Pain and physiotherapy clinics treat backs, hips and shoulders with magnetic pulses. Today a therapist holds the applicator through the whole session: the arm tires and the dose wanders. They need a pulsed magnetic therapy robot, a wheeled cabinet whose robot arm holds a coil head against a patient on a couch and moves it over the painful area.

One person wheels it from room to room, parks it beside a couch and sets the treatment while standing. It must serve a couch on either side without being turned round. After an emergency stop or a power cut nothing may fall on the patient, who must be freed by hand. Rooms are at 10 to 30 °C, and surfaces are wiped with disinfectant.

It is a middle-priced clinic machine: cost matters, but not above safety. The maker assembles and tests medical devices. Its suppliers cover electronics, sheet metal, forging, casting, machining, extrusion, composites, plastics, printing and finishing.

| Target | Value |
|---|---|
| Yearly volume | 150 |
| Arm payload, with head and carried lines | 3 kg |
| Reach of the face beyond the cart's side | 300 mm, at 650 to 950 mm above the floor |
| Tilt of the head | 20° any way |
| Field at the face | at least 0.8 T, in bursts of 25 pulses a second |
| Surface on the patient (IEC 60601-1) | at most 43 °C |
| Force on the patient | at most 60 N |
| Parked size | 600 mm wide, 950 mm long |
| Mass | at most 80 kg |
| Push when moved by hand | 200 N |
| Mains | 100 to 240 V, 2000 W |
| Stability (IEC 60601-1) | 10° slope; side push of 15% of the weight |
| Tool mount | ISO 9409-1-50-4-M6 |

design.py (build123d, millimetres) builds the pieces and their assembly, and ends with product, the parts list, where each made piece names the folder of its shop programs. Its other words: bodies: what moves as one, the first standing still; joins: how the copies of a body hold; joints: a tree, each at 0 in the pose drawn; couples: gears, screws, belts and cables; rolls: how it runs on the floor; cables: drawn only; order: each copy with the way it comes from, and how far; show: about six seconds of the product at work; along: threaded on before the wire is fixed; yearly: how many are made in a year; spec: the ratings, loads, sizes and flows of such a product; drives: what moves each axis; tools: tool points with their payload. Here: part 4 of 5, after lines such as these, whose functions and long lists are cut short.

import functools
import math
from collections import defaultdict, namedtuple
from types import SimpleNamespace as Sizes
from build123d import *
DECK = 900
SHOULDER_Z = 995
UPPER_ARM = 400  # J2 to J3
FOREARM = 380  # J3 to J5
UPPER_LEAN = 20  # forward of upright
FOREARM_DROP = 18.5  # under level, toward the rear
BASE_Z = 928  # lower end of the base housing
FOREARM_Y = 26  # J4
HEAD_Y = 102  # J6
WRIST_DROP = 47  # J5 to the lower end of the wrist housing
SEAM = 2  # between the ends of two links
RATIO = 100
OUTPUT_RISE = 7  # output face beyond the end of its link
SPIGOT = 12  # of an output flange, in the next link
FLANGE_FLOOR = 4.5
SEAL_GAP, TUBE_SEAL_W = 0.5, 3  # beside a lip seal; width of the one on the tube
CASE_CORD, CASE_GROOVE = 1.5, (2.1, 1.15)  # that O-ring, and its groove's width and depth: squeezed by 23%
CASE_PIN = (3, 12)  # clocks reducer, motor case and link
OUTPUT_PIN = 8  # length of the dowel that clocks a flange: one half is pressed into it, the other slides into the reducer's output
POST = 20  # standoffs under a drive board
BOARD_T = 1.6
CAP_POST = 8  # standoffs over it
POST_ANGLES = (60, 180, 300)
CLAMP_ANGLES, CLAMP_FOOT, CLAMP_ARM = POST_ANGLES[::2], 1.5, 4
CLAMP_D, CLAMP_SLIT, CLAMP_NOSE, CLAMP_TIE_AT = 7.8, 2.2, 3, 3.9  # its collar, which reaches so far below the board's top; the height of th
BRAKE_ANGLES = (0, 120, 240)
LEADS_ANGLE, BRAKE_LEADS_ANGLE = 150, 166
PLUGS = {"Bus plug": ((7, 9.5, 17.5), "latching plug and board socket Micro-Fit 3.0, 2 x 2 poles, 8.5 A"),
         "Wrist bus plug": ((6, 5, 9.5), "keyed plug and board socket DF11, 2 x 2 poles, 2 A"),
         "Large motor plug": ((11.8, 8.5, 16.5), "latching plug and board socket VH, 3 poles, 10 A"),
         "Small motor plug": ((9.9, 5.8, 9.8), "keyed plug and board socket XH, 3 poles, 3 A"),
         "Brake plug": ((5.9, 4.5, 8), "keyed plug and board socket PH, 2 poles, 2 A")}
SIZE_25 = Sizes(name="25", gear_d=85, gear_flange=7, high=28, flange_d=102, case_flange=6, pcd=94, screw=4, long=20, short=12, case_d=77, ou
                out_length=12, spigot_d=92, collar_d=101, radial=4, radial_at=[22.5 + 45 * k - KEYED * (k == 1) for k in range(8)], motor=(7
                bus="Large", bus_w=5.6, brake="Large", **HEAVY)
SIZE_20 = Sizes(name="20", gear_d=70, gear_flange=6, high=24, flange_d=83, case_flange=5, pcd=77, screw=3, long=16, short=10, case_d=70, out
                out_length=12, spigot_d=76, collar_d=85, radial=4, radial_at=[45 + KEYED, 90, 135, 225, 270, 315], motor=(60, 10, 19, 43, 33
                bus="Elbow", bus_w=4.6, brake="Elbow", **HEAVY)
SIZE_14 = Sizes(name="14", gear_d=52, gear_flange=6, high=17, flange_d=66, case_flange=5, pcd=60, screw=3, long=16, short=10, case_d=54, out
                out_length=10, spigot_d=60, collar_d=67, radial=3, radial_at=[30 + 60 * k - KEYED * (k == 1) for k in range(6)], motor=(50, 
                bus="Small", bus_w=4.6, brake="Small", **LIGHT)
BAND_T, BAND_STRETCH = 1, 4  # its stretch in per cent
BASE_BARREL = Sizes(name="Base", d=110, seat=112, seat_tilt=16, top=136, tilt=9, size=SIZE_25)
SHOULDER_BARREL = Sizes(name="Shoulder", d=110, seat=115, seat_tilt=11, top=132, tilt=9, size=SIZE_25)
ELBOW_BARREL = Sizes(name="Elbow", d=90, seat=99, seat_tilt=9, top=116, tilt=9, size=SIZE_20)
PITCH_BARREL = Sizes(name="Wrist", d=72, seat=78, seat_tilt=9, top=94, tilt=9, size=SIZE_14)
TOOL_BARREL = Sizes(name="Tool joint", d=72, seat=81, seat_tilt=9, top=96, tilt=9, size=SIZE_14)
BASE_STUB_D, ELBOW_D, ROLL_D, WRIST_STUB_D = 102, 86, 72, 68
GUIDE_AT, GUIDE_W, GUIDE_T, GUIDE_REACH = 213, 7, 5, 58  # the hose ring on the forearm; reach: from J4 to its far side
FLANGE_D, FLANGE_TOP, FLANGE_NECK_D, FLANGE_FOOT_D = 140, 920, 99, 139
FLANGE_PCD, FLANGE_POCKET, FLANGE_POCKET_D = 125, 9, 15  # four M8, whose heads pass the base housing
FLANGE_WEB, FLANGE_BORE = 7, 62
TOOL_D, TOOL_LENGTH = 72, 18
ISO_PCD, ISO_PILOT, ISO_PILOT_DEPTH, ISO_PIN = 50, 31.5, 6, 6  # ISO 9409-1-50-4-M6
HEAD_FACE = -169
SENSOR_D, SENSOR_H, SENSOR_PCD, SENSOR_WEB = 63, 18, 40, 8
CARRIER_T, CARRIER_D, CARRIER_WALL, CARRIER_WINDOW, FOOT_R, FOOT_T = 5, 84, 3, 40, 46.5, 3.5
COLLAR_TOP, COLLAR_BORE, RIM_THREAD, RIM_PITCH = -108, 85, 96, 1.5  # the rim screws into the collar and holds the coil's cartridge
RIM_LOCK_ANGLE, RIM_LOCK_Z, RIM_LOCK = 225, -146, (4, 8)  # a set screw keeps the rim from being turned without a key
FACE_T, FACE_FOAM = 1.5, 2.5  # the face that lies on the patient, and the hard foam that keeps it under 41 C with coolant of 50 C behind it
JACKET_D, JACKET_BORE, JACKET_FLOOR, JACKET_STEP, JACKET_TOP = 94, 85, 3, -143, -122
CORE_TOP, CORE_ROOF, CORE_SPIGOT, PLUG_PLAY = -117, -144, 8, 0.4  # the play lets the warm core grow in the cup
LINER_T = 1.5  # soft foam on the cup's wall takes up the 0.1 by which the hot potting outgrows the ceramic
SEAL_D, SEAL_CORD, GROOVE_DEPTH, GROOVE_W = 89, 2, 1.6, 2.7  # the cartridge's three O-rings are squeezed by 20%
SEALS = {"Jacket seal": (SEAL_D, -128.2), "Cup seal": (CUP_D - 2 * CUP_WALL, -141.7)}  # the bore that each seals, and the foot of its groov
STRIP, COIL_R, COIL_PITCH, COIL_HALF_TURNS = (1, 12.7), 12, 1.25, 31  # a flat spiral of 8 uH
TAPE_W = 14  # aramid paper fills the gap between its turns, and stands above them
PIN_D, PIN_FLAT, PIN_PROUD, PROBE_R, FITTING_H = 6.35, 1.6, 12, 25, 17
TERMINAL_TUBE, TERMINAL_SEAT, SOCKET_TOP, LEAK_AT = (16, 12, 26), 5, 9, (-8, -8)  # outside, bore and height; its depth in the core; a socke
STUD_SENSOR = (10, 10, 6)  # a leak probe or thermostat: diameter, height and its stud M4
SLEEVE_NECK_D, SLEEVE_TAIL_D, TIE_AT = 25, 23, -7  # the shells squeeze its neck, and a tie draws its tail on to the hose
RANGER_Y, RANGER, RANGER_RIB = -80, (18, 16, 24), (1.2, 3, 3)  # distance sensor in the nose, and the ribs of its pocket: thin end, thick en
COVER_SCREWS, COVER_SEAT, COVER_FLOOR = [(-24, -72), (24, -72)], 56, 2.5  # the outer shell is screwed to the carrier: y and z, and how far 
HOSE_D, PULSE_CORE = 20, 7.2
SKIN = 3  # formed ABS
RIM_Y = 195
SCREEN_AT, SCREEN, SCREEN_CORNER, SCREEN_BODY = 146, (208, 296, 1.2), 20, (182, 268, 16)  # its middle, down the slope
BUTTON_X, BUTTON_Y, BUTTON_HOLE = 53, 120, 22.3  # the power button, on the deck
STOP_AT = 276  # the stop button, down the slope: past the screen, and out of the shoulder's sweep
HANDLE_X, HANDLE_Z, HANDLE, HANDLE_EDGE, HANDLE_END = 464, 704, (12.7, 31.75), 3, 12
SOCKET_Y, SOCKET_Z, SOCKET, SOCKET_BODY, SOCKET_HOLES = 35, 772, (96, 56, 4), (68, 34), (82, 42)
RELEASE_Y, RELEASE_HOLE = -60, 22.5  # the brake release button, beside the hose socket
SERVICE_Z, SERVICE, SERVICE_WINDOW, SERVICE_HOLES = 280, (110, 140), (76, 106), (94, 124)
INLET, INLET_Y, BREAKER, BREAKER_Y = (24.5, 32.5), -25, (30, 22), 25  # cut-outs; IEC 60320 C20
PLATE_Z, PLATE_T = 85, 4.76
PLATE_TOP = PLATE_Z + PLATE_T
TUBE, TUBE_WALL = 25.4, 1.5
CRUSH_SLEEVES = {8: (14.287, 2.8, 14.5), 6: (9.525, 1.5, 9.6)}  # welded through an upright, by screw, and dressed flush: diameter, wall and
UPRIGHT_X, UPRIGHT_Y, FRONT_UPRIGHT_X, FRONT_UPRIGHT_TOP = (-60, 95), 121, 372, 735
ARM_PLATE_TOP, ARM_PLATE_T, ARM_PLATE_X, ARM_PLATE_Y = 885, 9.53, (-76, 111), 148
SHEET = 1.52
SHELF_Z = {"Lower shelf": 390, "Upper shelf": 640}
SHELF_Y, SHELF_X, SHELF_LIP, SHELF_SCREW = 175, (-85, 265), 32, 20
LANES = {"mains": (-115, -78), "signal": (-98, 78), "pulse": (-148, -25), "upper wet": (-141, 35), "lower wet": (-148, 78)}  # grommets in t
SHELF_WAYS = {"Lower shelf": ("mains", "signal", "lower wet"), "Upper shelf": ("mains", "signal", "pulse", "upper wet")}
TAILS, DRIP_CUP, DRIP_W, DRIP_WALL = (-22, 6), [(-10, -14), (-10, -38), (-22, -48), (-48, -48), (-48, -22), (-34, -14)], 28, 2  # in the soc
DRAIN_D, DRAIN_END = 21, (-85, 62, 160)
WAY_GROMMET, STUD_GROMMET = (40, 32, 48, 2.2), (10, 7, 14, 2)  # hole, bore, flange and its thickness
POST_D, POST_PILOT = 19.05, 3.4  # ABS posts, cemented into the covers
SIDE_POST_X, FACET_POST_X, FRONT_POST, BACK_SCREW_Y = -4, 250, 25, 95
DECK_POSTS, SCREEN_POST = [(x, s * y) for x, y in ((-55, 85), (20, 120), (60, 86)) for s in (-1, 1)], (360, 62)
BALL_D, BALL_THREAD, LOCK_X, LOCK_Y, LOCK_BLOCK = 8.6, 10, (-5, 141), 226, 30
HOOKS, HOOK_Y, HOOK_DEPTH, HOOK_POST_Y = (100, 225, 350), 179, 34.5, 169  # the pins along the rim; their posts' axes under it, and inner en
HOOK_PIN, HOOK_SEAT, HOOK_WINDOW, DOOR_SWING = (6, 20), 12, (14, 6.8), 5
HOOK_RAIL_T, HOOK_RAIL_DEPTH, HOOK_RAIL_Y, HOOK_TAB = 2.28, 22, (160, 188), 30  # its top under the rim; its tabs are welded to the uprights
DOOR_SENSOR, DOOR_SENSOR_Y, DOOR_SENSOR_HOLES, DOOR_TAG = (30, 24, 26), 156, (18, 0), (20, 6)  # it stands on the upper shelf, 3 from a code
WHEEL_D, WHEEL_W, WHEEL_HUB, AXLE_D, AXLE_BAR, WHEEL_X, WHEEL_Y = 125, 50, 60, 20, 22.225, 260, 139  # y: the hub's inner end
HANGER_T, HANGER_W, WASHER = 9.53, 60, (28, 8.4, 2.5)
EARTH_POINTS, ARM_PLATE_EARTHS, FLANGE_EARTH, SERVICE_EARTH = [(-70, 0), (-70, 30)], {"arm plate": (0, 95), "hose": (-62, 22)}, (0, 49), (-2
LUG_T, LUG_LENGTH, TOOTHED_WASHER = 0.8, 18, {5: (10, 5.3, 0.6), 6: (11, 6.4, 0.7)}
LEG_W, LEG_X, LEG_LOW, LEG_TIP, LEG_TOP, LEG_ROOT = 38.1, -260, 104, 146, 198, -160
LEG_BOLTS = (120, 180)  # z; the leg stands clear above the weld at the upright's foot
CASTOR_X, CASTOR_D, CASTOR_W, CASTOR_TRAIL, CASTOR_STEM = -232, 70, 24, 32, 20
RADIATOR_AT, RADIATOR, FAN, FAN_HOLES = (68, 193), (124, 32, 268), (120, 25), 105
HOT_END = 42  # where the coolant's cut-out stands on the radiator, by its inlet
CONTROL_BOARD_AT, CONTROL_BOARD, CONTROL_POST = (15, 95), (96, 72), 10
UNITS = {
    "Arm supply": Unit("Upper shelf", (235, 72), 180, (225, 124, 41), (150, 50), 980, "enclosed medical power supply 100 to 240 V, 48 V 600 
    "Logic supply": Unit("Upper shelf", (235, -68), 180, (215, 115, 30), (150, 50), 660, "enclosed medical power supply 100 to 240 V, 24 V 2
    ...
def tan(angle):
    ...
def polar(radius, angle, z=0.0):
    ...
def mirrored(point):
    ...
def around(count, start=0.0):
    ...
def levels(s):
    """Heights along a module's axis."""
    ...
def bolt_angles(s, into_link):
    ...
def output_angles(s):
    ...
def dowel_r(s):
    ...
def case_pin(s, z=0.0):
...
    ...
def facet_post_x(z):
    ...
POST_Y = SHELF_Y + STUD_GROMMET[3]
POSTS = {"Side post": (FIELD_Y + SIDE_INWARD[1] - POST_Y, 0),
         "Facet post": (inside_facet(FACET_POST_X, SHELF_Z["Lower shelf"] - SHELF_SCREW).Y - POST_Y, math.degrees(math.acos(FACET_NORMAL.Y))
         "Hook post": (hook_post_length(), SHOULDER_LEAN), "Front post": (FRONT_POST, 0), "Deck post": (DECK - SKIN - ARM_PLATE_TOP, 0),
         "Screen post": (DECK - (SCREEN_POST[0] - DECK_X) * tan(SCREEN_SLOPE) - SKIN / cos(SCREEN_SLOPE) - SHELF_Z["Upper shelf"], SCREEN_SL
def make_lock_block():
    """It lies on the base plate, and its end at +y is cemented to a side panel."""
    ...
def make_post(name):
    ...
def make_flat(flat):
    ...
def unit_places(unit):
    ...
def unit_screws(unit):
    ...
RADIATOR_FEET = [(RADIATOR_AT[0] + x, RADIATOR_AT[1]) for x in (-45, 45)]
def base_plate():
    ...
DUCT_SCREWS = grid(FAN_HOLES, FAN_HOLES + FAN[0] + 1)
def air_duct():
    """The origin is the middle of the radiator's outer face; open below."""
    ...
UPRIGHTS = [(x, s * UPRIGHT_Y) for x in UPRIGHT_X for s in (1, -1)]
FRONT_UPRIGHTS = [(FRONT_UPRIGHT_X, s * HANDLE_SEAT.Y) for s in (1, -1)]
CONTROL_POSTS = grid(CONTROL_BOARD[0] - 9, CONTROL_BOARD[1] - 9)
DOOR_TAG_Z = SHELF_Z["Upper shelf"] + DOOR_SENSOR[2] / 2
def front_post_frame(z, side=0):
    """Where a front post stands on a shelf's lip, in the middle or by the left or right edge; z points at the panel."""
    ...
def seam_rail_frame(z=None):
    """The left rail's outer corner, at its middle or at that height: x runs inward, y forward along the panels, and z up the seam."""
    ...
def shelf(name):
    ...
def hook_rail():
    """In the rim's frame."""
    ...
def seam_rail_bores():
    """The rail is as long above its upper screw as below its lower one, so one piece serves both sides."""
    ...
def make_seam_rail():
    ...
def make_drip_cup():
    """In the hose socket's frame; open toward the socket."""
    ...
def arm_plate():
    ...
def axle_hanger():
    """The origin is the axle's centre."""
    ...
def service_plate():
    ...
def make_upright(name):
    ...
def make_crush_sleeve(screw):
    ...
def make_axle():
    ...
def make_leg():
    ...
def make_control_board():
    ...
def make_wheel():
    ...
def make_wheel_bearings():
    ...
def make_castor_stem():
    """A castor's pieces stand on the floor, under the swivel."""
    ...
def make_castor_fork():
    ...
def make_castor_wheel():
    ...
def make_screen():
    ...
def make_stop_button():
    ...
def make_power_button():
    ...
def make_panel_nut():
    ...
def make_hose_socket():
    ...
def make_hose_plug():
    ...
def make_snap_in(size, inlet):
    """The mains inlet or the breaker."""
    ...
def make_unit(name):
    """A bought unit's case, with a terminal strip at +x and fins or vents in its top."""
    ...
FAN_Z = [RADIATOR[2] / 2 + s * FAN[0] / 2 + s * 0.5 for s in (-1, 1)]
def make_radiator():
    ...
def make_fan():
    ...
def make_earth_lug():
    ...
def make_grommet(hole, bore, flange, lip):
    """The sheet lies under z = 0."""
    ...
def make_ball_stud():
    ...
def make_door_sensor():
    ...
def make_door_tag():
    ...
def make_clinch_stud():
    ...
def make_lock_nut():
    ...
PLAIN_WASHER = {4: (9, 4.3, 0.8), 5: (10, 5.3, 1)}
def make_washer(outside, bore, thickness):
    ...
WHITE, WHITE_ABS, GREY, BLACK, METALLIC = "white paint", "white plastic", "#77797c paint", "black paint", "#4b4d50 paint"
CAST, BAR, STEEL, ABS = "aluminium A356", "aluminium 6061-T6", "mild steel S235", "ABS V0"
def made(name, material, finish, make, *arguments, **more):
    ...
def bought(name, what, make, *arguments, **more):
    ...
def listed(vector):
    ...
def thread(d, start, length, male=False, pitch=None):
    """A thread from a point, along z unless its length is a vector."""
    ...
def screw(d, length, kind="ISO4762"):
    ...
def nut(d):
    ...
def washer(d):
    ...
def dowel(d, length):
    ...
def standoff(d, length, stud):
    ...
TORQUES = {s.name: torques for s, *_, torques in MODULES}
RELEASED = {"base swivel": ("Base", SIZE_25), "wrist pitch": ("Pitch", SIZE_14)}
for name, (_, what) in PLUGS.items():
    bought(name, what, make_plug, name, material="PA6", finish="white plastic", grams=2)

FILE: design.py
bought("Cup liner", f"self-adhesive closed-cell foam tape {LINER_T} x {CORE_ROOF - COIL_LOW:.0f}, soft, 150 C", make_cup_liner, material="foam", finish="black rubber")
bought("Turn tape", f"aramid insulating paper tape {COIL_PITCH - STRIP[0]} x {TAPE_W}, 220 C, 8 kV", make_turn_tape, material="card", finish="#d9cfae plastic", flexible=True)
bought("Potting", "heat-conducting epoxy potting resin, 20 kV a mm, 150 C", make_potting, material="resin", finish="black plastic", grams=85)
for name, (d, _) in SEALS.items():
    bought(name, f"ORING {d - 2 * SEAL_CORD:.0f}x{SEAL_CORD}", make_o_ring, d, material="rubber EPDM", finish="black rubber")
bought("Well seal", f"ORING {JACKET_D - 2 * SEAL_CORD}x{SEAL_CORD}", make_o_ring, JACKET_D, material="rubber EPDM", finish="black rubber")
bought("Hose sleeve", f"ribbed bend relief for a hose of {HOSE_D}", make_hose_sleeve, material="TPU", finish="#d4d5d6 rubber")
bought("Cable tie", "cable tie 3.6 x 140, nylon, 180 N", make_cable_tie, SLEEVE_TAIL_D, 3.6, material="PA6", finish="white plastic", flexible=True)
bought("Clamp tie", "cable tie 2.5 x 100, nylon, 80 N", make_cable_tie, CLAMP_D, 2.5, material="PA6", finish="black plastic", flexible=True)
bought("Force sensor", "six-axis force and torque sensor 200 N, ISO 9409-1-50-4-M6, 48 V 2 W, CAN", make_force_sensor, material=BAR, finish="aluminium", grams=150,
       threads=[thread(4, p - Vector(0, 0, SENSOR_H), 9) for p in CARRIER_SCREWS])
bought("Distance sensor", "time-of-flight distance sensor 48 V 0.5 W, CAN with 120 ohm terminator", make_ranger, material="ABS", finish="black plastic", grams=6)
bought("Coolant fitting", "push-in coolant fitting M6, long thread, for tube 6, with sealing ring and inner hexagon", make_coolant_fitting, material="acetal (POM)", finish="blue plastic",
       threads=[thread(6, (0, 0, 0), -12, True)])
what = f"louvre socket with sealing boot for a pin of {PIN_D}, 150 A, 3 kV, IP67"
bought("Coil socket", what, make_coil_socket, material="brass C360", finish="brass", grams=8)
bought("Socket boot", what, make_socket_boot, material="silicone", finish="orange rubber", grams=1)
for name, what, finish in (("Leak probe", "two-electrode leak probe, stud M4", "yellow plastic"), ("Coolant cut-out", "sealed thermostat, opens at 50 C, 24 V 1 A, stud M4", "red plastic")):
    bought(name, what, make_stud_sensor, material="PC", finish=finish, threads=[thread(4, (0, 0, 0), -STUD_SENSOR[2], True)])
bought("Temperature probe", "sealed thermistor probe 10 k", make_probe, material="PC", finish="black plastic")
bought("Thermal cut-out", "sealed thermostat probe, opens at 90 C, 24 V 1 A", make_probe, material="PC", finish="red plastic")

made("Left panel", ABS, WHITE, make_left_panel)
made("Right panel", ABS, WHITE, make_right_panel)
made("Front panel", ABS, WHITE, make_front_panel)
made("Top cover", ABS, METALLIC, make_top_cover)
made("Rear cover", ABS, BLACK, make_rear_cover)
made("Left dome", ABS, WHITE_ABS, make_left_dome)
made("Right dome", ABS, WHITE_ABS, make_right_dome)
made("Handle", "aluminium 6063-T6", WHITE, make_handle)
made("Handle post", BAR, GREY, make_handle_post)
made("Leg", BAR, BLACK, make_leg)
made("Axle", "stainless steel 303", "stainless steel", make_axle)
made("Control board", "FR4", "green", make_control_board)
for name in POSTS:
    made(name, "ABS", "white plastic", make_post, name)
made("Lock block", "ABS", "white plastic", make_lock_block)
FLATS = {"Base plate": base_plate(), "Arm plate": arm_plate(), "Axle hanger": axle_hanger(), "Service plate": service_plate(), "Air duct": air_duct(), "Hook rail": hook_rail(), **{name: shelf(name) for name in SHELF_Z}}
for name, flat in FLATS.items():
    made(name, STEEL if flat.t > SHEET else "steel DC01", BLACK if name == "Service plate" else GREY, make_flat, flat)
for name in ("Upright", "Front upright"):
    made(name, STEEL, GREY, make_upright, name)
made("Seam rail", STEEL, GREY, make_seam_rail)
made("Drip cup", "PA12", "white plastic", make_drip_cup)
for size in CRUSH_SLEEVES:
    made(f"Crush sleeve M{size}", STEEL, GREY, make_crush_sleeve, size)
for name, unit in UNITS.items():
    bought(name, unit.bought, make_unit, name, finish=unit.finish, grams=unit.grams, threads=[thread(4, p, 4 if "supply" in name else 7) for p in grid(*unit.holes)])
what = f"ball-bearing wheel {WHEEL_D} x {WHEEL_W}, bore {AXLE_D}, polyurethane on aluminium"
bought("Wheel", what, make_wheel, material="TPU", finish="dark grey rubber", grams=760)
bought("Wheel bearings", what, make_wheel_bearings, material="bearing steel 100Cr6", finish="steel", grams=160)
bought("Wheel washer", "washer 28 x 8.4 x 2.5", make_washer, *WASHER, material=STEEL, finish="zinc steel")
what = f"medical swivel castor {CASTOR_D} with brake, stem M12 x {CASTOR_STEM}, 60 kg"
bought("Castor stem", what, make_castor_stem, material=STEEL, finish="zinc steel", grams=90, threads=[thread(12, (0, 0, LEG_LOW), CASTOR_STEM, True)])
bought("Castor fork", what, make_castor_fork, material="PA6", finish="white plastic", grams=150)
bought("Castor wheel", what, make_castor_wheel, material="TPU", finish="black rubber", grams=80)
bought("Touchscreen", "12 inch touchscreen with cover glass, 24 V 12 W", make_screen, material="glass", finish="#0b0c10 plastic", grams=950)
bought("Stop button", "latching mushroom stop button 22 mm, two opening contacts, 24 V 3 A", make_stop_button, material="PC", finish="#2b66ad plastic", grams=45, threads=[thread(22, (0, 0, 0), -16, True, 1)])
for name in ("Power button", "Release button"):
    bought(name, "stainless push button 22 mm, 24 V 2 A", make_power_button, material="stainless steel 304", finish="stainless steel", grams=35, threads=[thread(22, (0, 0, 0), -16, True, 1)])
bought("Panel nut", "panel nut M22 x 1", make_panel_nut, material="brass C360", finish="nickel", threads=[thread(22, (0, 0, 0), 4, pitch=1)])
what = "locking hybrid connector, 3 kV 150 A pulse pair, two self-closing coolant couplings, earth contact that makes first, interlock pair that breaks first, six signal pins"
bought("Hose socket", what, make_hose_socket, material="PA6-GF30", finish="dark grey plastic", grams=140)
bought("Hose plug", what, make_hose_plug, material="PA6-GF30", finish="#c9cacc plastic", grams=220)
bought("Mains inlet", "snap-in mains inlet IEC 60320 C20, 250 V 20 A", make_snap_in, INLET, True, material="PA6", finish="black plastic", grams=20)
bought("Breaker", "snap-in two-pole rocker switch with circuit breaker, 250 V 20 A", make_snap_in, BREAKER, False, material="PA6", finish="black plastic", grams=35)
bought("Radiator", "coolant radiator for two 120 mm fans, with a sensor boss M4", make_radiator, material="aluminium 3003-H14", finish="black paint", grams=620,
       threads=[*(thread(4, (x, -s * RADIATOR[1] / 2, z + v), Vector(0, s * 7, 0)) for s in (1, -1) for z in FAN_Z for x, v in grid(FAN_HOLES, FAN_HOLES)),
                *(thread(4, (x - RADIATOR_AT[0], 0, 0), 7) for x, _ in RADIATOR_FEET), thread(4, (HOT_END, 0, RADIATOR[2]), -7)])
bought("Earth lug", "ring terminal M5 for 2.5 mm2", make_earth_lug, material="copper", finish="tin", grams=1)
for size, sizes in TOOTHED_WASHER.items():
    bought(f"Toothed washer M{size}", f"toothed lock washer DIN 6798 A {sizes[1]}", make_washer, *sizes, material="spring steel", finish="zinc steel")
bought("Earth stud", "STUD M5x12", make_clinch_stud)
bought("Lock nut M4", "ISO10511 M4", make_lock_nut)
bought("Insert M4", "INSERT M4x8", make_washer, 5, 4, -8)
for name, sizes in (("Cable grommet", WAY_GROMMET), ("Stud grommet", STUD_GROMMET)):
    bought(name, "rubber grommet for a {0} mm hole, {0} x {1}, 1.5 mm panel".format(*sizes), make_grommet, *sizes, material="rubber", finish="black rubber", flexible=True)
bought("Ball stud", f"panel ball stud M4 x {BALL_THREAD}, for a grommet of {STUD_GROMMET[1]}", make_ball_stud, material=STEEL, finish="zinc steel", threads=[thread(4, (0, 0, 0), BALL_THREAD, True)])
bought("Door sensor", "coded RFID safety sensor, surely on at 8 and off at 18, for mounting on metal, two outputs, 24 V 0.5 W", make_door_sensor, material="PBT-GF30", finish="yellow plastic", grams=30,
       threads=[thread(4, p, 8) for p in grid(*DOOR_SENSOR_HOLES)])
bought("Door tag", "coded RFID tag for a safety sensor, passive, stud M4", make_door_tag, material="PBT-GF30", finish="yellow plastic", threads=[thread(4, (0, 0, 0), BALL_THREAD, True)])
bought("Fan", "fan 120 x 25, 24 V 3 W", make_fan, material="PBT-GF30", finish="black plastic", grams=150)

# ================================================================ placing, joining and the order of assembly
PLACES, BODIES, JOINS = defaultdict(list), defaultdict(list, cart=[]), []
JOINTS, COUPLES, DRIVES, CABLES = [], [], [], []
FLIP = Rot(180, 0, 0)


def place(name, at, body="cart"):
    PLACES[name].append(at)
    BODIES[body].append(f"{name}-{len(PLACES[name])}")
    return BODIES[body][-1]


def point(frame, *xyz):
    return (frame * Pos(*xyz)).position


def way(frame, xyz=(0, 0, 1)):
    return point(frame, xyz) - frame.position


def facing(at, z_dir, x_dir=None):
    return Plane(origin=at, x_dir=x_dir, z_dir=z_dir).location


def put(copies, comes_from=None, travel=0):
    step = {"put": [copies] if isinstance(copies, str) else list(copies)}
    return {**step, "from": listed(comes_from), "travel": travel} if travel else step


def group(name, steps, comes_from, travel):
    return [{"group": name, "steps": steps}, put(f"@{name}", comes_from, travel)]


def fasten(name, frames, body="cart", travel=25, aside=None):
    """Places screws or nuts that all come along z of their frames; inside the cabinet they are first brought in from aside."""
    copies = [place(name, at, body) for at in frames]
    return {"put": copies, "path": [listed(way(frames[0]) * travel), listed(aside)]} if aside else put(copies, way(frames[0]), travel)


def with_washers(name, d, frames, *more, **words):
    return [fasten(washer(d), frames, *more, **words), fasten(name, [at * Pos(0, 0, PLAIN_WASHER[d][2]) for at in frames], *more, **words)]


def join(kind, one, *others):
    JOINS.extend([other, one, kind] for other in others)


def hinge(name, on, moves, at, axis, **more):
    JOINTS.append({"name": name, "type": "hinge", "on": on, "moves": moves, "at": listed(at), "axis": listed(axis), **more})


LUGS = {}  # where a wire leaves each earth lug, and a point further on


def earth(name, at, length=0, aside=None):
    """A toothed washer on bare metal, the lug and a washer, under a screw of that length or a stud's nut."""
    lug = at * Pos(0, 0, TOOTHED_WASHER[5][2])
    LUGS[name] = [point(lug, LUG_LENGTH + x, 0, 2) for x in (0, 14)]
    return [fasten("Toothed washer M5", [at], travel=15, aside=aside), fasten("Earth lug", [lug], travel=15, aside=aside),
            *with_washers(screw(5, length) if length else nut(5), 5, [lug * Pos(0, 0, LUG_T)], travel=15, aside=aside)]


def cable(d, finish, corners, bend=3.5):
    """A cable along (body, point) corners, rounded to so many diameters where there is room."""
    bodies, points = [c[0] for c in corners], [Vector(c[1]) for c in corners]
    legs = [b - a for a, b in zip(points, points[1:])]
    wanted = [0, *(bend * d * tan(a.get_angle(b) / 2) for a, b in zip(legs, legs[1:])), 0]
    share = [min(1, leg.length / max(wanted[k] + wanted[k + 1], 0.001)) for k, leg in enumerate(legs)]
    through = [(bodies[0], points[0], legs[0])]
    for k in range(1, len(legs)):
        for leg, side in ((legs[k - 1], -1), (legs[k], 1)):
            at = points[k] + leg.normalized() * side * wanted[k] * min(share[k - 1], share[k])
            if (at - through[-1][1]).length > 0.8 and (at - points[-1]).length > 0.8:
                through.append((bodies[k], at, leg))
    through.append((bodies[-1], points[-1], legs[-1]))
    CABLES.append({"d": d, "finish": finish, "through": [[body, listed(at), listed(leg.normalized())] for body, at, leg in through]})


def harness(cores, corners):
    """Cores of (diameter, finish) along the same corners, side by side across each bend."""
    points, sides = [Vector(p) for _, p in corners], []
    for a, b, c in zip(points, points[1:], points[2:]):
        normal = (b - a).normalized().cross((c - b).normalized())
        side = normal.normalized() if normal.length > 0.01 else sides[-1]
        sides.append(-side if sides and side.dot(sides[-1]) < 0 else side)
    across = -sum(d for d, _ in cores) / 2
    for d, finish in cores:
        cable(d, finish, [(body, p + side * (across + d / 2)) for (body, _), p, side in zip(corners, points, [sides[0], *sides, sides[-1]])], 3.1)
        across += d


def on(body, frame, *points):
    return [(body, point(frame, p)) for p in points]


# ---------------------------------------------------------------- arm
BASE = Plane((0, 0, BASE_Z), (0, 1, 0), (1, 0, 0)).location
UPPER = Pos(0, 0, SHOULDER_Z) * Rot(0, UPPER_LEAN - 90, 0)
FORE = Pos(point(UPPER, UPPER_ARM, 0, 0)) * Rot(0, 180 - FOREARM_DROP, 0)
WRIST = Plane(point(FORE, FOREARM, HEAD_Y, 0) - Vector(0, 0, WRIST_DROP), (0, -1, 0), (-1, 0, 0)).location
HEAD = Pos(WRIST.position - Vector(0, 0, TOOL_LENGTH))
ELBOW_POSE, WRIST_POSE = -90 - FOREARM_DROP - UPPER_LEAN, FOREARM_DROP - 90  # from straight


def output_in(link, socket):
    return link * socket.location * Pos(0, 0, OUTPUT_RISE - SEAM)


# An axis: its links, which of them houses the module, the module's size, its seat and its output, the cap, the direction, the range to each side, the pose in it, and the speed.
Joint = namedtuple("Joint", "name on moves housed size seat output cap axis swing pose speed")
J1 = Joint("base swivel", "cart", "base", "base", SIZE_25, BASE * TEE_END.location, Pos(0, 0, BASE_OUTPUT_Z) * Rot(0, 0, 90) * FLIP, BASE_BARREL, (0, 0, 1), 170, 0, 60)
J2 = Joint("shoulder", "base", "upper arm", "upper arm", SIZE_25, UPPER * SHOULDER_END.location, output_in(BASE, BASE_SOCKET), SHOULDER_BARREL, (0, 1, 0), 120, UPPER_LEAN, 60)
J3 = Joint("elbow", "upper arm", "elbow housing", "upper arm", SIZE_20, UPPER * ELBOW_END.location, output_in(FORE, ELBOW_SOCKET), ELBOW_BARREL, (0, 1, 0), 150, ELBOW_POSE, 60)
J4 = Joint("forearm roll", "elbow housing", "forearm", "elbow housing", SIZE_14, FORE * ROLL_END.location, output_in(FORE, ROLL_SOCKET), None, way(FORE, (1, 0, 0)), 170, 0, 90)
J5 = Joint("wrist pitch", "forearm", "wrist", "forearm", SIZE_14, FORE * PITCH_END.location, output_in(WRIST, WRIST_SOCKET), PITCH_BARREL, (0, 1, 0), 120, WRIST_POSE, 90)
J6 = Joint("tool roll", "wrist", "head", "wrist", SIZE_14, WRIST * TEE_END.location, HEAD * Pos(0, 0, TOOL_FACE) * FLIP, TOOL_BARREL, (0, 0, 1), 170, 0, 90)


def driven(j):
    """The link that the reducer's output is bolted to."""
    return j.on if j.housed == j.moves else j.moves


def board_depth(j):
    return j.size.high - levels(j.size).board_top


def from_plug(j, name, to, rise):
    """Corners up out of a plug on a joint's board, and across to over a point of the board."""
    plug = j.size.plugs[name]
    top = board_depth(j) + PLUGS[plug.name][0][2]
    return on(j.housed, j.seat, (plug.x, plug.y, top), (plug.x, plug.y, top + rise), (to.X, to.Y, top + rise))


def wire_module(j):
    """The leads of motor and brake come up through a notch in the board."""
    s, z, notch = j.size, levels(j.size), j.size.leads_notch[0]

    def at(r, angle, level):
        return j.housed, point(j.seat, polar(r, -angle, s.high - level))

    harness([(s.lead_d, f"{colour} rubber") for colour in ("red", "yellow", "black")],
            [*from_plug(j, "motor", polar(notch, -LEADS_ANGLE), 3.1 * s.lead_d), at(notch, LEADS_ANGLE, z.board + 1), at(s.leads_r, LEADS_ANGLE, z.back - 3), at(s.leads_r, LEADS_ANGLE, z.floor + 1.5)])
    brake = s.brake_d / 2 - 1.5
    harness([(1, "blue rubber")] * 2, [*from_plug(j, "brake", polar(notch + 2.5, -LEADS_ANGLE), 3.1), at(notch + 2.5, LEADS_ANGLE, z.board + 3.4), at(brake, BRAKE_LEADS_ANGLE, z.brake - 3.4), at(brake, BRAKE_LEADS_ANGLE, z.brake)])


def fit_clamp(j):
    """Once the bus is through the tube. The cap's screws hold the clamp; the roll joint's has two of its own."""
    at = j.seat * Pos(0, 0, board_depth(j))
    clamp, tie = place(f"{j.size.bus} cable clamp", at, j.housed), place("Clamp tie", at * Pos(0, 0, CLAMP_TIE_AT), j.housed)
    join("tie", clamp, tie)
    return [put(clamp, way(at), 30), {"put": [tie], "in_place": "tied"}]


def fit_module(j):
    """Builds a joint's module and bolts it into its link. Its encoders are zeroed on the bench, in a jig that takes the case's pin and the output's pin hole, so the zero holds in any arm."""
    s, n, rear, z = j.size, j.size.name, j.size.rear.capitalize(), levels(j.size)
    fixed, spins, out = j.housed, f"{j.name} rotor", driven(j)
    at, turned = j.seat * Pos(0, 0, s.high) * FLIP, j.output * Pos(0, 0, -z.output)
    front, back, m = way(at), -way(at), s.post_screw
    case, shield, stator = place(f"Motor case {n}", at, fixed), place(f"Bearing shield {n}", at, fixed), place(f"Stator {n}", at * Pos(0, 0, z.shoulder), fixed)
    rear_bearing, front_bearing = ([place(f"{rear} bearing {ring} ring", at * Pos(0, 0, level), body) for ring, body in (("outer", fixed), ("inner", spins))] for level in (z.rear, z.front))
    shaft, rotor, bush = place(f"Rotor shaft {n}", at, spins), place(f"Rotor {n}", at * Pos(0, 0, z.shoulder), spins), place(f"{rear} tube bush", at * Pos(0, 0, z.shaft_end), spins)
    housing, generator, output = place(f"Reducer housing {n}", at, fixed), place(f"Wave generator {n}", at, spins), place(f"Reducer output {n}", turned, out)
    kind = RELEASED[j.name][0] if j.name in RELEASED else s.brake
    brake = [place(f"{kind} brake", at * Pos(0, 0, z.back), fixed), place(f"{kind} brake disc", at * Pos(0, 0, z.back), spins)]
    shaft_seal, tube_seal = place(f"{rear} shaft seal", at * Pos(0, 0, -SEAL_GAP), fixed), place(f"{rear} tube seal", at * Pos(0, 0, z.tube_seal + TUBE_SEAL_W) * FLIP, spins)
    case_seal = place(f"Case seal {n}", at * Pos(0, 0, -CASE_GROOVE[1] / 2), fixed)
    motor_ring = place(f"{rear} motor encoder ring", at * Pos(0, 0, z.brake - 0.5), spins)
    tube, output_ring = place(f"Cable tube {n}", turned, out), place(f"{rear} output encoder ring", turned * Pos(0, 0, z.rings), out)
    board, reader = place(f"{rear} drive board", at * Pos(0, 0, z.board) * FLIP, fixed), place(f"{rear} encoder reader", at * Pos(0, 0, z.board), fixed)
    plugs = [place(p.name, j.seat * Pos(p.x, p.y, board_depth(j)) * Rot(0, 0, p.angle), fixed) for p in s.plugs.values()]
    clock = place(dowel(*CASE_PIN), at * Pos(case_pin(s, -(s.case_flange + CASE_PIN[1]) / 2)), fixed)
    join("glue", case, stator, shield, rear_bearing[0])  # retaining compound, here and on the shaft and the tube
    join("glue", shield, front_bearing[0])
    join("glue", shaft, rotor, generator, brake[1], motor_ring)
    join("press", shaft, rear_bearing[1], front_bearing[1], bush)
    join("glue", tube, output, output_ring)
    join("solder", board, reader, *plugs)
    join("press", case, clock)
    join("press", shield, shaft_seal)
    join("press", generator, tube_seal)

    def posts(level):
        return [at * Pos(polar(s.post_pcd / 2, a, level)) * FLIP for a in POST_ANGLES]

    def bolts(into_link):
        return fasten(screw(s.screw, s.long if into_link else s.short), [at * Pos(polar(s.pcd / 2, a, s.gear_flange)) for a in bolt_angles(s, into_link)], fixed, 50)

    rotor_steps = [put(shaft), put(bush, back, 10), put(rotor, back, 55), put(rear_bearing, back, 30), put(front_bearing, front, 22)]
    steps = [put(case), put(clock, front, 15), put(stator, front, 45), *group(spins, rotor_steps, front, 65), put(shield, front, 28), put(shaft_seal, front, 20), put(case_seal, front, 20),
             put(generator, front, 15), put(tube_seal, front, 8), put([housing, output], front, 28), bolts(False), put(brake, back, 22), fasten(screw(m, 20), [at * Pos(polar(s.brake_pcd / 2, a, z.brake)) * FLIP for a in BRAKE_ANGLES], fixed),
             put(motor_ring, back, 10), put(tube, front, 110), put(output_ring, back, 12), fasten(standoff(m, POST, s.stud), posts(z.back), fixed),
             *group(f"{j.name} board", [put(board), put(reader, front, 8), put(plugs, back, 8)], back, 10),
             fasten(standoff(m, CAP_POST, 6), posts(z.board_top), fixed)]
    if not j.cap:
        steps += [*fit_clamp(j), fasten(screw(m, 6), posts(z.board_top - CAP_POST - CLAMP_FOOT)[::2], fixed)]

    # Each axis has its whole range; within it, the controller keeps the arm off the cabinet and itself, and the hose from winding up.
    hinge(j.name, j.on, j.moves, at.position, j.axis, range=[-j.swing - j.pose, j.swing - j.pose])
    hinge(spins, fixed, spins, at.position, j.axis)
    COUPLES.append({"follows": spins, "drive": j.name, "ratio": RATIO if fixed == j.moves else -RATIO, "between": [generator, output], "unit": True})
    DRIVES.append({"joint": j.name, "by": [stator, rotor], "rated": TORQUES[n][0], "peak": TORQUES[n][1], "speed": j.speed, "brake": True})
    wire_module(j)
    return [*group(f"{j.name} module", steps, front, 125), bolts(True)]

def output_screws(j, floor, length, travel=45, aside=None):
    s = j.size
    return fasten(screw(s.out_screw, length), [j.output * Pos(polar(s.out_pcd / 2, a, floor)) for a in output_angles(s)], driven(j), travel, aside)


def cable_bush(j, flange, floor, travel=15, aside=None):
    step = fasten(f"{j.size.bus} cable bush", [j.output * Pos(0, 0, floor)], driven(j), travel, aside)
    join("press", flange, *step["put"])
    return step


def pinned_flange(j, flange, comes_from, travel, *more):
    """A flange gets its dowel on the bench, so that the press doesn't load the reducer's bearing."""
    pin = place(dowel(j.size.dowel, OUTPUT_PIN), j.output * Pos(dowel_r(j.size), 0, -OUTPUT_PIN / 2), driven(j))
    join("press", flange, pin)
    return group(f"{j.name} flange", [put(flange), put(pin, -way(j.output), 12), *more], comes_from, travel)


def fit_flange(j):
    flange = place(f"Output flange {j.size.name}", j.output, driven(j))
    return [*pinned_flange(j, flange, way(j.output), 15), output_screws(j, FLANGE_FLOOR, j.size.out_length), cable_bush(j, flange, FLANGE_FLOOR)]


def close_seam(j, d):
    """The ring of screws through a socket into its flange, and the band over them. With these off and one bus plug pulled under a cap, the arm parts at this joint."""
    s, socket = j.size, j.output * Pos(0, 0, SEAM - OUTPUT_RISE)
    heads = [socket * Plane(polar(d / 2 - BAND_T - 0.3, a, SPIGOT / 2), z_dir=polar(1, a)).location for a in s.radial_at]
    wall = (d - s.spigot_d) / 2 - BAND_T
    return [*(fasten(screw(s.radial, 2 * round((wall + 1.6 * s.radial) / 2), "ISO10642"), [at], driven(j), 15) for at in heads),
            {"put": [place(f"Seam band {d}", socket, driven(j))], "in_place": "opened"}]  # stretched over, like an O-ring


def fit_cap(j):
    b, top = j.cap, j.seat * cap_top(j.cap)
    cap, ring, lid = place(f"{b.name} cap", j.seat, j.housed), place(f"Trim ring {b.d}", top, j.housed), place(f"Lid {b.d}", top, j.housed)
    join("glue", cap, ring)
    join("snap", cap, lid)
    return [*fit_clamp(j), put(cap, way(j.seat), 40), fasten(screw(b.size.post_screw, 8), [j.seat * Pos(p) * Pos(0, 0, CAP_BOSS_FLOOR) for p in cap_posts(b)], j.housed, 45),
            put(ring, way(top), 10), put(lid, way(top), 12)]


def fit_guide():
    """The hose is laid between the halves. The eye's screw is tightened first; the other two draw the halves on to the forearm's waist, across the slit."""
    at = FORE * Pos(GUIDE_AT, FOREARM_Y)
    lower, upper = place("Lower hose guide", at, "forearm"), place("Upper hose guide", at, "forearm")
    return [put(lower, way(at), 40), put(upper, -way(at), 40), fasten(screw(2.5, 12), [at * Pos(0, y, -GUIDE_LUG) * FLIP for y in GUIDE_SCREWS], "forearm", 45),
            fasten(nut(2.5), [at * Pos(0, y, GUIDE_LUG) for y in GUIDE_SCREWS], "forearm", 35)]


def fit_head():
    up, down = (0, 0, 1), (0, 0, -1)

    def here(name, at=Location()):
        return place(name, HEAD * at, "head")

    def in_core(name, points, z=CORE_TOP):
        return [here(name, Pos(p.X, p.Y, z)) for p in points]

    flange, pin, sensor = place("Tool flange", J6.output, "head"), here(dowel(ISO_PIN, 12), Pos(polar(ISO_PCD / 2, 180, -5))), here("Force sensor")
    collar, inner, outer = here("Head collar"), here("Inner head shell"), here("Outer head shell")
    ranger, boot, tie = here("Distance sensor", Pos(0, RANGER_Y, RANGER_Z)), here("Hose sleeve", SLEEVE), here("Cable tie", SLEEVE * Pos(0, 0, TIE_AT) * Rot(0, 0, 90))
    core, cup, pad, jacket, coil, potting = here("Coil core"), here("Coil cup"), here("Coil pad", Pos(0, 0, COIL_LOW)), here("Coil jacket"), here("Coil", Pos(0, 0, COIL_LOW)), here("Potting")
    liner, tape, tubes = here("Cup liner", Pos(0, 0, COIL_LOW)), here("Turn tape", Pos(0, 0, COIL_LOW)), in_core("Terminal tube", COIL_PINS)
    rim, face, foam = here("Head rim"), here("Head face", Pos(0, 0, HEAD_FACE)), here("Face foam", Pos(0, 0, HEAD_FACE + FACE_T))
    pins, sockets, boots = [here("Coil pin", at) for at in PIN_FRAMES], in_core("Coil socket", COIL_PINS, PIN_TOP), in_core("Socket boot", COIL_PINS, PIN_TOP)
    probes = in_core("Temperature probe", PROBES) + in_core("Thermal cut-out", [CUT_OUT])
    seals = [{"put": [here(name, Pos(0, 0, low + GROOVE_W / 2))], "in_place": "opened"} for name, (_, low) in SEALS.items()]
    join("press", flange, pin)
    join("glue", inner, ranger, collar)
    join("press", boot, inner, outer)
    join("tie", boot, tie)
    join("solder", coil, *pins)  # silver braze, by torch
    join("glue", potting, core, coil, tape, *pins, *probes)
    join("glue", core, *tubes)
    join("glue", cup, core, liner)  # its rim with an elastic adhesive
    join("glue", face, rim, foam)
    join("glue", core, jacket)  # the cartridge is closed for good, so the coolant's thrust stays off the rim
    for one, socket in zip(pins, sockets):
        join("press", one, socket)  # a spring louvre grips the pin
    housing = [put(collar), put(here("Coil carrier"), up, 25), fasten(screw(2.9, 9.5, "TAPPING"), [HEAD * Pos(p) * Pos(0, 0, FOOT_T) for p in FEET], "head", 100), put(inner, (1, 0, 0), 90), put(ranger, (-1, 0, 0), 20)]
    winding = [put(coil), put(pins, up, 16), {"put": [tape], "in_place": "wound"}]  # the tape is drawn into the open spiral after brazing
    cartridge = [put(cup), put(pad, up, 30), put(liner, up, 30), *group("coil", winding, up, 30), *group("coil core", [put(core), put(tubes, up, 10), *seals], up, 45), put(probes, up, 32),
                 {"put": [potting], "in_place": "poured"}, put(in_core("Coolant fitting", COOLANT_PORTS), up, 15), put(here("Leak probe", Pos(*LEAK_AT, CORE_TOP)), up, 10), put(jacket, down, 45),
                 put(here("Well seal", Pos(0, 0, CORE_TOP - GROOVE_DEPTH / 2)), up, 30)]
    lock = HEAD * facing(polar(RIM_THREAD / 2 + RIM_LOCK[1], RIM_LOCK_ANGLE, RIM_LOCK_Z), polar(1, RIM_LOCK_ANGLE))
    closing = [*({"put": list(pair), "path": [[0, 0, TERMINAL_TUBE[2] + 2], [-110, 0, 0]]} for pair in zip(sockets, boots)), put(boot, (-1, 0, 0), 70), {"put": [tie], "in_place": "tied"},
               put(outer, (-1, 0, 0), 90), fasten(screw(2.9, 9.5, "TAPPING"), [HEAD * facing((-COVER_SEAT - COVER_FLOOR, *p), (-1, 0, 0)) for p in COVER_SCREWS], "head", 35)]
    under_roof = [HEAD * Pos(p) * Pos(0, 0, -SENSOR_H - CARRIER_T) * FLIP for p in CARRIER_SCREWS]
    return [*pinned_flange(J6, flange, down, 15, put(pin, down, 12)), output_screws(J6, TOOL_FACE - ISO_PILOT_DEPTH, SIZE_14.out_length), cable_bush(J6, flange, TOOL_FACE - ISO_PILOT_DEPTH),
            put(sensor, down, 12),
            fasten(screw(6, 16), [HEAD * Pos(polar(ISO_PCD / 2, a, -SENSOR_WEB)) * FLIP for a in around(4, 45)], "head", 30),
            *group("head", housing, down, 40), *with_washers(screw(4, 12), 4, under_roof, "head", 160), *group("cartridge", cartridge, down, 85),
            *group("face", [put(rim), put(face, down, 5), put(foam, up, 30)], down, 30), fasten(screw(*RIM_LOCK, "ISO4026"), [lock], "head", 12), *closing]


def build_arm():
    """Link by link on the bench, from the base housing outward. The roll joint has no cap: both its bus leads are plugged in before it goes into the elbow housing."""
    def link(name, at, body):
        return put(place(name, at, body))

    return [link("Base housing", BASE, "base"), *fit_module(J1),
            *group("upper arm", [link("Upper arm", UPPER, "upper arm"), *fit_module(J2), *fit_flange(J2), *fit_module(J3), *fit_flange(J3)], (0, 1, 0), 25), *close_seam(J2, BASE_STUB_D),
            *group("elbow", [link("Elbow housing", FORE, "elbow housing"), *fit_module(J4), *fit_flange(J4)], (0, -1, 0), 25), *close_seam(J3, ELBOW_D),
            *group("forearm", [link("Forearm", FORE, "forearm"), *fit_module(J5), *fit_flange(J5)], J4.axis, 25), *close_seam(J4, ROLL_D),
            *group("wrist", [link("Wrist housing", WRIST, "wrist"), *fit_module(J6)], (0, 1, 0), 25), *close_seam(J5, WRIST_STUB_D),
            *(step for j in (J1, J2, J3, J5, J6) for step in fit_cap(j)), *fit_guide(), *fit_head()]


def mount_arm():
    """The bare flange is set on two pins and bolted down. The whole arm, tested, is lowered into its pilot, and screwed on from below through the arm plate's window."""
    up = (0, 0, 1)
    pins, flange = [place(dowel(6, 16), Pos(p) * Pos(0, 0, ARM_PLATE_TOP - 8)) for p in FLANGE_DOWELS], place("Base flange", Pos(0, 0, BASE_OUTPUT_Z))
    join("press", "Arm plate-1", *pins)
    return [put(pins, up, 30), *pinned_flange(J1, flange, up, 30), fasten(screw(8, 35), [Pos(p) * Pos(0, 0, FLANGE_TOP - FLANGE_POCKET) for p in FLANGE_BOLTS], travel=50),
            *group("arm", build_arm(), up, 30), output_screws(J1, FLANGE_WEB, 16, 90, (-300, 0, 0)), cable_bush(J1, flange, FLANGE_WEB, 90, (-300, 0, 0)),
            *earth("flange", facing((*FLANGE_EARTH, ARM_PLATE_TOP), (0, 0, -1), (0, -1, 0)), 10, (0, 0, -30)),
            *(step for name, p in ARM_PLATE_EARTHS.items() for step in earth(name, facing((*p, ARM_PLATE_TOP - ARM_PLATE_T), (0, 0, -1), (-1, 0, 0)), 10))]


# ---------------------------------------------------------------- cart
SIDES = {"Left": 1, "Right": -1}
WHEELS = []


def weld_frame():
    up = (0, 0, 1)
    plate = place("Base plate", Pos(0, 0, PLATE_Z))
    tubes = [place("Upright", Pos(*p, PLATE_TOP)) for p in UPRIGHTS] + [place("Front upright", Pos(*p, PLATE_TOP)) for p in FRONT_UPRIGHTS]
    shelves = [place(name, Pos(0, 0, z - SHEET)) for name, z in SHELF_Z.items()]
    top = place("Arm plate", Pos(0, 0, ARM_PLATE_TOP - ARM_PLATE_T))
    hangers = [place("Axle hanger", facing((WHEEL_X, s * WHEEL_Y, WHEEL_D / 2), (0, -s, 0), (s, 0, 0))) for s in SIDES.values()]
    rails = [place("Hook rail", RIM.location * Pos(0, 0, -HOOK_RAIL_DEPTH) * at) for at in (Pos(0, 0, -HOOK_RAIL_T), FLIP)]
    join("weld", plate, *tubes, *hangers)
    for k, rail in enumerate(rails):
        join("weld", rail, *tubes[k:len(UPRIGHTS):2])
    join("weld", top, *tubes[:len(UPRIGHTS)])
    for one in shelves:
        join("weld", one, *tubes)
    for_legs = [[place("Crush sleeve M8", facing((*p, z), (0, 1, 0))) for z in LEG_BOLTS] for p in UPRIGHTS[:2]]
    for_handle = [[place("Crush sleeve M6", facing((*p, HANDLE_Z), (1, 0, 0)))] for p in FRONT_UPRIGHTS]
    for tube, sleeves in zip(tubes[:2] + tubes[-2:], for_legs + for_handle):
        join("weld", tube, *sleeves)
    return [put(plate), put(tubes, up, 20), put(sum(for_legs, []), (0, 1, 0), 30), put(sum(for_handle, []), (1, 0, 0), 30),
            put(shelves[0], up, 540), put(shelves[1], up, 290), put(top, up, 20), put(hangers, (0, 0, -1), 20), *(put(rail, (0, s, 0), 30) for rail, s in zip(rails, SIDES.values()))]


def fit_wheels_and_legs():
    axle = Vector(WHEEL_X, 0, WHEEL_D / 2)
    steps = [put(place("Axle", facing(axle, (0, 1, 0))), (0, 1, 0), 350)]
    for side, s in SIDES.items():
        out, body = (0, s, 0), f"{side.lower()} wheel"
        at = facing(axle + Vector(out) * WHEEL_Y, out)
        wheel = [place("Wheel", at, body), place("Wheel bearings", at)]
        hinge(body, "cart", body, at.position, (0, 1, 0))
        WHEELS.append([body, wheel[0]])
        leg = place("Leg", Pos(0, s * (LEG_Y + LEG_W / 2) + LEG_W / 2, 0) * Plane.XZ.location)
        steps += [put(wheel, out, 70), put(place("Wheel washer", at * Pos(0, 0, WHEEL_HUB)), out, 10), fasten(screw(8, 16), [at * Pos(0, 0, WHEEL_HUB + WASHER[2])]),
                  put(leg, out, 50), fasten(screw(8, 45), [facing((UPRIGHT_X[0], s * (LEG_Y - TUBE), z), (0, -s, 0)) for z in LEG_BOLTS], travel=50)]
    return steps


def fit_castors():
    steps = []
    for side, s in SIDES.items():
        at, fork, wheel = Pos(CASTOR_X, s * (LEG_Y + LEG_W / 2)), f"{side.lower()} castor", f"{side.lower()} castor wheel"
        hub = at * Pos(-CASTOR_TRAIL, 0, CASTOR_D / 2) * Rot(90, 0, 0)
        parts = [place("Castor stem", at), place("Castor fork", at, fork), place("Castor wheel", hub, wheel)]
        hinge(fork, "cart", fork, at.position, (0, 0, 1))
        hinge(wheel, fork, wheel, hub.position, (0, 1, 0))
        WHEELS.append([wheel, parts[2]])
        steps.append(put(parts, (0, 0, -1), 30))
    return steps


def stud_frames(s):
    """Where a side panel's posts stand on the shelves' grommets; z points at the panel."""
    return [(name, facing((x, s * POST_Y, z - SHELF_SCREW), (0, s, 0), (FACET_NORMAL.X, 0, FACET_NORMAL.Z)))
            for z in SHELF_Z.values() for name, x in (("Side post", SIDE_POST_X), ("Facet post", facet_post_x(z - SHELF_SCREW)))]


def door_sensor_at(s):
    return Pos(facet_post_x(DOOR_TAG_Z), s * DOOR_SENSOR_Y, SHELF_Z["Upper shelf"])


def fit_shelves():
    steps = [fasten("Cable grommet", [Pos(*LANES[lane], z) for name, z in SHELF_Z.items() for lane in SHELF_WAYS[name]], travel=10)]
    steps += [fasten("Stud grommet", [frame * Pos(0, 0, -STUD_GROMMET[3]) for _, frame in stud_frames(s)], travel=10) for s in SIDES.values()]
    at = Pos(*CONTROL_BOARD_AT, SHELF_Z["Lower shelf"])
    feet = [at * Pos(p) for p in CONTROL_POSTS]
    return [*steps, fasten(standoff(3, CONTROL_POST, 6), feet), fasten(nut(3), [p * Pos(0, 0, -SHEET) * FLIP for p in feet], travel=42, aside=(0, 200, 0)),
            {"put": [place("Control board", at * Pos(0, 0, CONTROL_POST))], "path": [[0, 0, 5], [0, 130, 0]]}, fasten(screw(3, 6), [p * Pos(0, 0, CONTROL_POST + BOARD_T) for p in feet])]


def fit_units():
    steps = []
    for name, unit in UNITS.items():
        t, (x, y) = SHEET if unit.level in SHELF_Z else PLATE_T, unit.at
        comes_from = (-1, 0, 0) if x < UPRIGHT_X[0] or name == "Pump" else (0, 1 if y > 0 else -1, 0)
        heads, from_below = [Pos(p) * Pos(0, 0, -t) * FLIP for p in unit_screws(unit)], dict(travel=42, aside=Vector(comes_from) * 400 if t == SHEET else None)
        steps.append({"put": [place(name, at) for at in unit_places(unit)], "path": [[0, 0, 6], listed(Vector(comes_from) * 330)]})
        steps += with_washers(screw(4, 6), 4, heads, **from_below) if "supply" in name else [fasten(screw(4, 8 if t == SHEET else 10), heads, **from_below)]  # a supply takes 4 of thread at most
    for s in SIDES.values():
        at = door_sensor_at(s)
        steps += [put(place("Door sensor", at), (0, s, 0), 60), fasten(screw(4, 8), [at * Pos(*p, -SHEET) * FLIP for p in grid(*DOOR_SENSOR_HOLES)], travel=42, aside=(0, s * 100, 0))]
    at = Pos(*RADIATOR_AT, PLATE_TOP)
    fans, duct = [at * facing((0, -RADIATOR[1] / 2, z), (0, -1, 0), (1, 0, 0)) for z in FAN_Z], at * facing((0, RADIATOR[1] / 2, RADIATOR[2] / 2), (0, 1, 0), (-1, 0, 0))
    cooler = [put(place("Radiator", at)), put([place("Fan", p) for p in fans], (0, -1, 0), 15), fasten(screw(4, 30), [p * Pos(*q, FAN[1]) for p in fans for q in grid(FAN_HOLES, FAN_HOLES)], travel=35),
              put(place("Air duct", duct), (0, 1, 0), 15), fasten(screw(4, 6), [duct * Pos(*p, SHEET) for p in DUCT_SCREWS], travel=45), fasten("Coolant cut-out", [at * Pos(HOT_END, 0, RADIATOR[2])], travel=10)]
    return [*steps, *group("cooler", cooler, (0, 1, 0), 100), fasten(screw(4, 10), [Pos(*p, PLATE_Z) * FLIP for p in RADIATOR_FEET], travel=15),
            fasten("Leak probe", [Pos(*DRAIN_END[:2], PLATE_TOP)], travel=10, aside=(-60, 0, 0)),
            *(step for name, p in zip(("mains", "frame"), EARTH_POINTS) for step in earth(name, Pos(*p, PLATE_TOP) * Rot(0, 0, 180), 8))]


def fit_seam_rails():
    """The right one is the left one turned end for end."""
    steps, rail = [], seam_rail_frame()
    for s in SIDES.values():
        flip = Vector if s > 0 else mirrored
        at = facing(flip(rail.origin), flip(rail.z_dir) * s, flip(rail.x_dir))
        steps += [put(place("Seam rail", at), flip(-rail.x_dir), 30), fasten(screw(4.2, 9.5, "TAPPING"), [at * facing(b.at, -b.along) for b in seam_rail_bores()], travel=20)]
    return steps


def with_posts(name, at, posts):
    """A cover, and the steps that cement its posts into it."""
    cover = place(name, at)
    copies = [place(post, frame) for post, frame in posts]
    join("glue", cover, *copies)
    return cover, [put(cover), *(put(copy, -way(frame), 30) for copy, (_, frame) in zip(copies, posts))]


def post_screws(posts, behind, length, travel, x, z=0, y=500):
    """Each is brought in from the nearer side."""
    return [fasten(screw(4.2, length, "TAPPING"), [frame * Pos(0, 0, -behind) * FLIP], travel=travel, aside=(x, y if frame.position.Y > 1 else -y, z)) for _, frame in posts]


def fit_front():
    steps, (middle, *edges) = [], ([("Front post", front_post_frame(z - SHELF_SCREW, side)) for z in SHELF_Z.values()] for side in (0, 1, -1))
    for s in SIDES.values():
        root = Vector(FRONT_UPRIGHT_X + TUBE / 2, s * HANDLE_SEAT.Y, HANDLE_Z)
        behind = facing(root - Vector(TUBE, 0, 0), (-1, 0, 0))
        steps += [put(place("Handle post", Pos(root) * Rot(90 - 90 * s, 0, 0)), (1, 0, 0), 20), fasten("Toothed washer M6", [behind]),  # it earths the handle
                  fasten(screw(6, 40), [behind * Pos(0, 0, TOOTHED_WASHER[6][2])], travel=45)]
    return [*steps, *group("front panel", with_posts("Front panel", Location(), sum(edges, middle))[1], (1, 0, 0), 170), *post_screws(middle, SHEET, 13, 20, -350, -120),
            *post_screws(sum(edges, []), SHEET, 13, 20, -300, -120, 200)]


def fit_side(side):
    """The side panels are the service doors, and go on last."""
    s = SIDES[side]
    flip, out, studs = Vector if s > 0 else mirrored, (0, s, 0), stud_frames(s)
    hooks = [("Hook post", facing(RIM.from_local_coords((x, s * HOOK_POST_Y, -HOOK_DEPTH)), out, RIM.z_dir)) for x in HOOKS]
    tag = facing((facet_post_x(DOOR_TAG_Z), s * POST_Y, DOOR_TAG_Z), out, (FACET_NORMAL.X, 0, FACET_NORMAL.Z))
    locks = [Pos(x, s * LOCK_Y, PLATE_TOP) * Rot(0, 0, 90 - 90 * s) for x in LOCK_X]
    panel, steps = with_posts(f"{side} panel", Location(), [*studs, ("Facet post", tag), *hooks])
    dome = place(f"{side} dome", facing(flip(DOME.origin), flip(DOME.z_dir), flip(DOME.x_dir)))
    blocks, inserts = [place("Lock block", at) for at in locks], [place("Insert M4", at * FLIP) for at in locks]
    pins = [place(dowel(*HOOK_PIN), at * facing((POST_D / 2 - HOOK_SEAT, 0, HOOK_Y - HOOK_POST_Y), (1, 0, 0))) for _, at in hooks]
    join("glue", panel, dome, *blocks)
    for block, insert in zip(blocks, inserts):
        join("press", block, insert)  # melted in
    for post, pin in zip(steps[-len(pins):], pins):
        join("glue", *post["put"], pin)
    steps += [put(pins, RIM.z_dir, 20), put([*(place("Ball stud", at) for _, at in studs), place("Door tag", tag)], (0, -s, 0), 15), put(dome, flip(FACET_NORMAL), 90),
              put(blocks, (0, -s, 0), 30), put(inserts, (0, 0, -1), 30)]
    swing = {"at": listed(RIM.from_local_coords((0, s * (RIM_Y - 2), -HOOK_RAIL_DEPTH - HOOK_RAIL_T / 2))), "axis": listed(RIM.x_dir * s), "angle": DOOR_SWING}
    return [{"group": f"{side.lower()} panel", "steps": steps}, {"put": [f"@{side.lower()} panel"], "turn": swing, "path": [listed(RIM.z_dir * -10), [0, s * 130, 0]]},
            fasten(screw(4, 12), [at * Pos(0, 0, -PLATE_T) * FLIP for at in locks], travel=20)]


def fit_top():
    on_plate = [("Deck post", Pos(*p, ARM_PLATE_TOP)) for p in DECK_POSTS]
    on_shelf = [("Screen post", Pos(SCREEN_POST[0], s * SCREEN_POST[1], SHELF_Z["Upper shelf"])) for s in SIDES.values()]
    cover, steps = with_posts("Top cover", RIM.location, on_plate + on_shelf)
    screen, buttons = place("Touchscreen", SLOPE.location * Pos(SCREEN_AT, 0)), [SLOPE.location * Pos(STOP_AT, 0), Pos(BUTTON_X, BUTTON_Y, DECK)]
    join("glue", cover, screen)  # on double-sided foam tape, which is not drawn
    steps += [put(screen, SLOPE.z_dir, 25), *(put(place(name, at), way(at), 45) for name, at in zip(("Stop button", "Power button"), buttons)),
              *(fasten("Panel nut", [at * Pos(0, 0, -SKIN) * FLIP], travel=45) for at in buttons)]
    return [*group("top cover", steps, (0, 0, 1), 260), *post_screws(on_plate[:2], ARM_PLATE_T, 19, 60, -900), *post_screws(on_plate[2:], ARM_PLATE_T, 19, 80, 0),
            *post_screws(on_shelf, SHEET, 13, 60, -400)]


def fit_rear():
    holding, plate_screws, socket_screws = back_screws()
    service, socket, release = back_flat(SERVICE_Z), back_flat(SOCKET_Z, SOCKET_Y), back_flat(SOCKET_Z, RELEASE_Y)
    cover, plate, stud = place("Rear cover", BACK.location), place("Service plate", service), place("Earth stud", service * Pos(*SERVICE_EARTH, SHEET) * FLIP)
    mains = [place(name, service * Pos(0, y, SHEET)) for name, y in (("Mains inlet", INLET_Y), ("Breaker", BREAKER_Y))]
    join("snap", plate, *mains)
    join("press", plate, stud)
    panel = [put(plate), put(stud, way(service), 15), put(mains, way(service), 35), *earth("service plate", service * Pos(SERVICE_EARTH) * FLIP)]
    steps = [put(cover), *group("service plate", panel, way(service), 35), put([place("Hose socket", socket), place("Hose plug", socket)], way(socket), 20),
             put(place("Release button", release), way(release), 35), fasten("Panel nut", [release * Pos(0, 0, -SKIN) * FLIP], travel=35)]
    steps.append(put(place("Drip cup", socket), -way(socket), 20))
    for frames, t, length, under in ((plate_screws, SHEET, 12, SKIN), (socket_screws[:2], SOCKET[2], 16, SKIN + DRIP_WALL), (socket_screws[2:], SOCKET[2], 14, SKIN)):
        steps += [fasten(screw(4, length, "ISO7380"), [at * Pos(0, 0, t) for at in frames], travel=15), *with_washers("Lock nut M4", 4, [at * Pos(0, 0, -under) * FLIP for at in frames], travel=12)]
    return [*group("rear cover", steps, (-1, 0, 0), 290), *(fasten(screw(4.2, 9.5, "TAPPING"), [at], travel=20) for at in holding)]


def fit_handle():
    return [put(place("Handle", Location()), (1, 0, 0), 170), *(fasten(screw(6, 25, "ISO10642"), [facing(b.at + b.along * 0.2, -b.along)], travel=30) for b in handle_bores())]


ORDER = [*weld_frame(), *fit_wheels_and_legs(), *fit_castors(), *fit_shelves(), *fit_units(), *fit_seam_rails(), *fit_front(), *fit_top(), *mount_arm(), *fit_rear(), *fit_handle(), *fit_side("Left"), *fit_side("Right")]
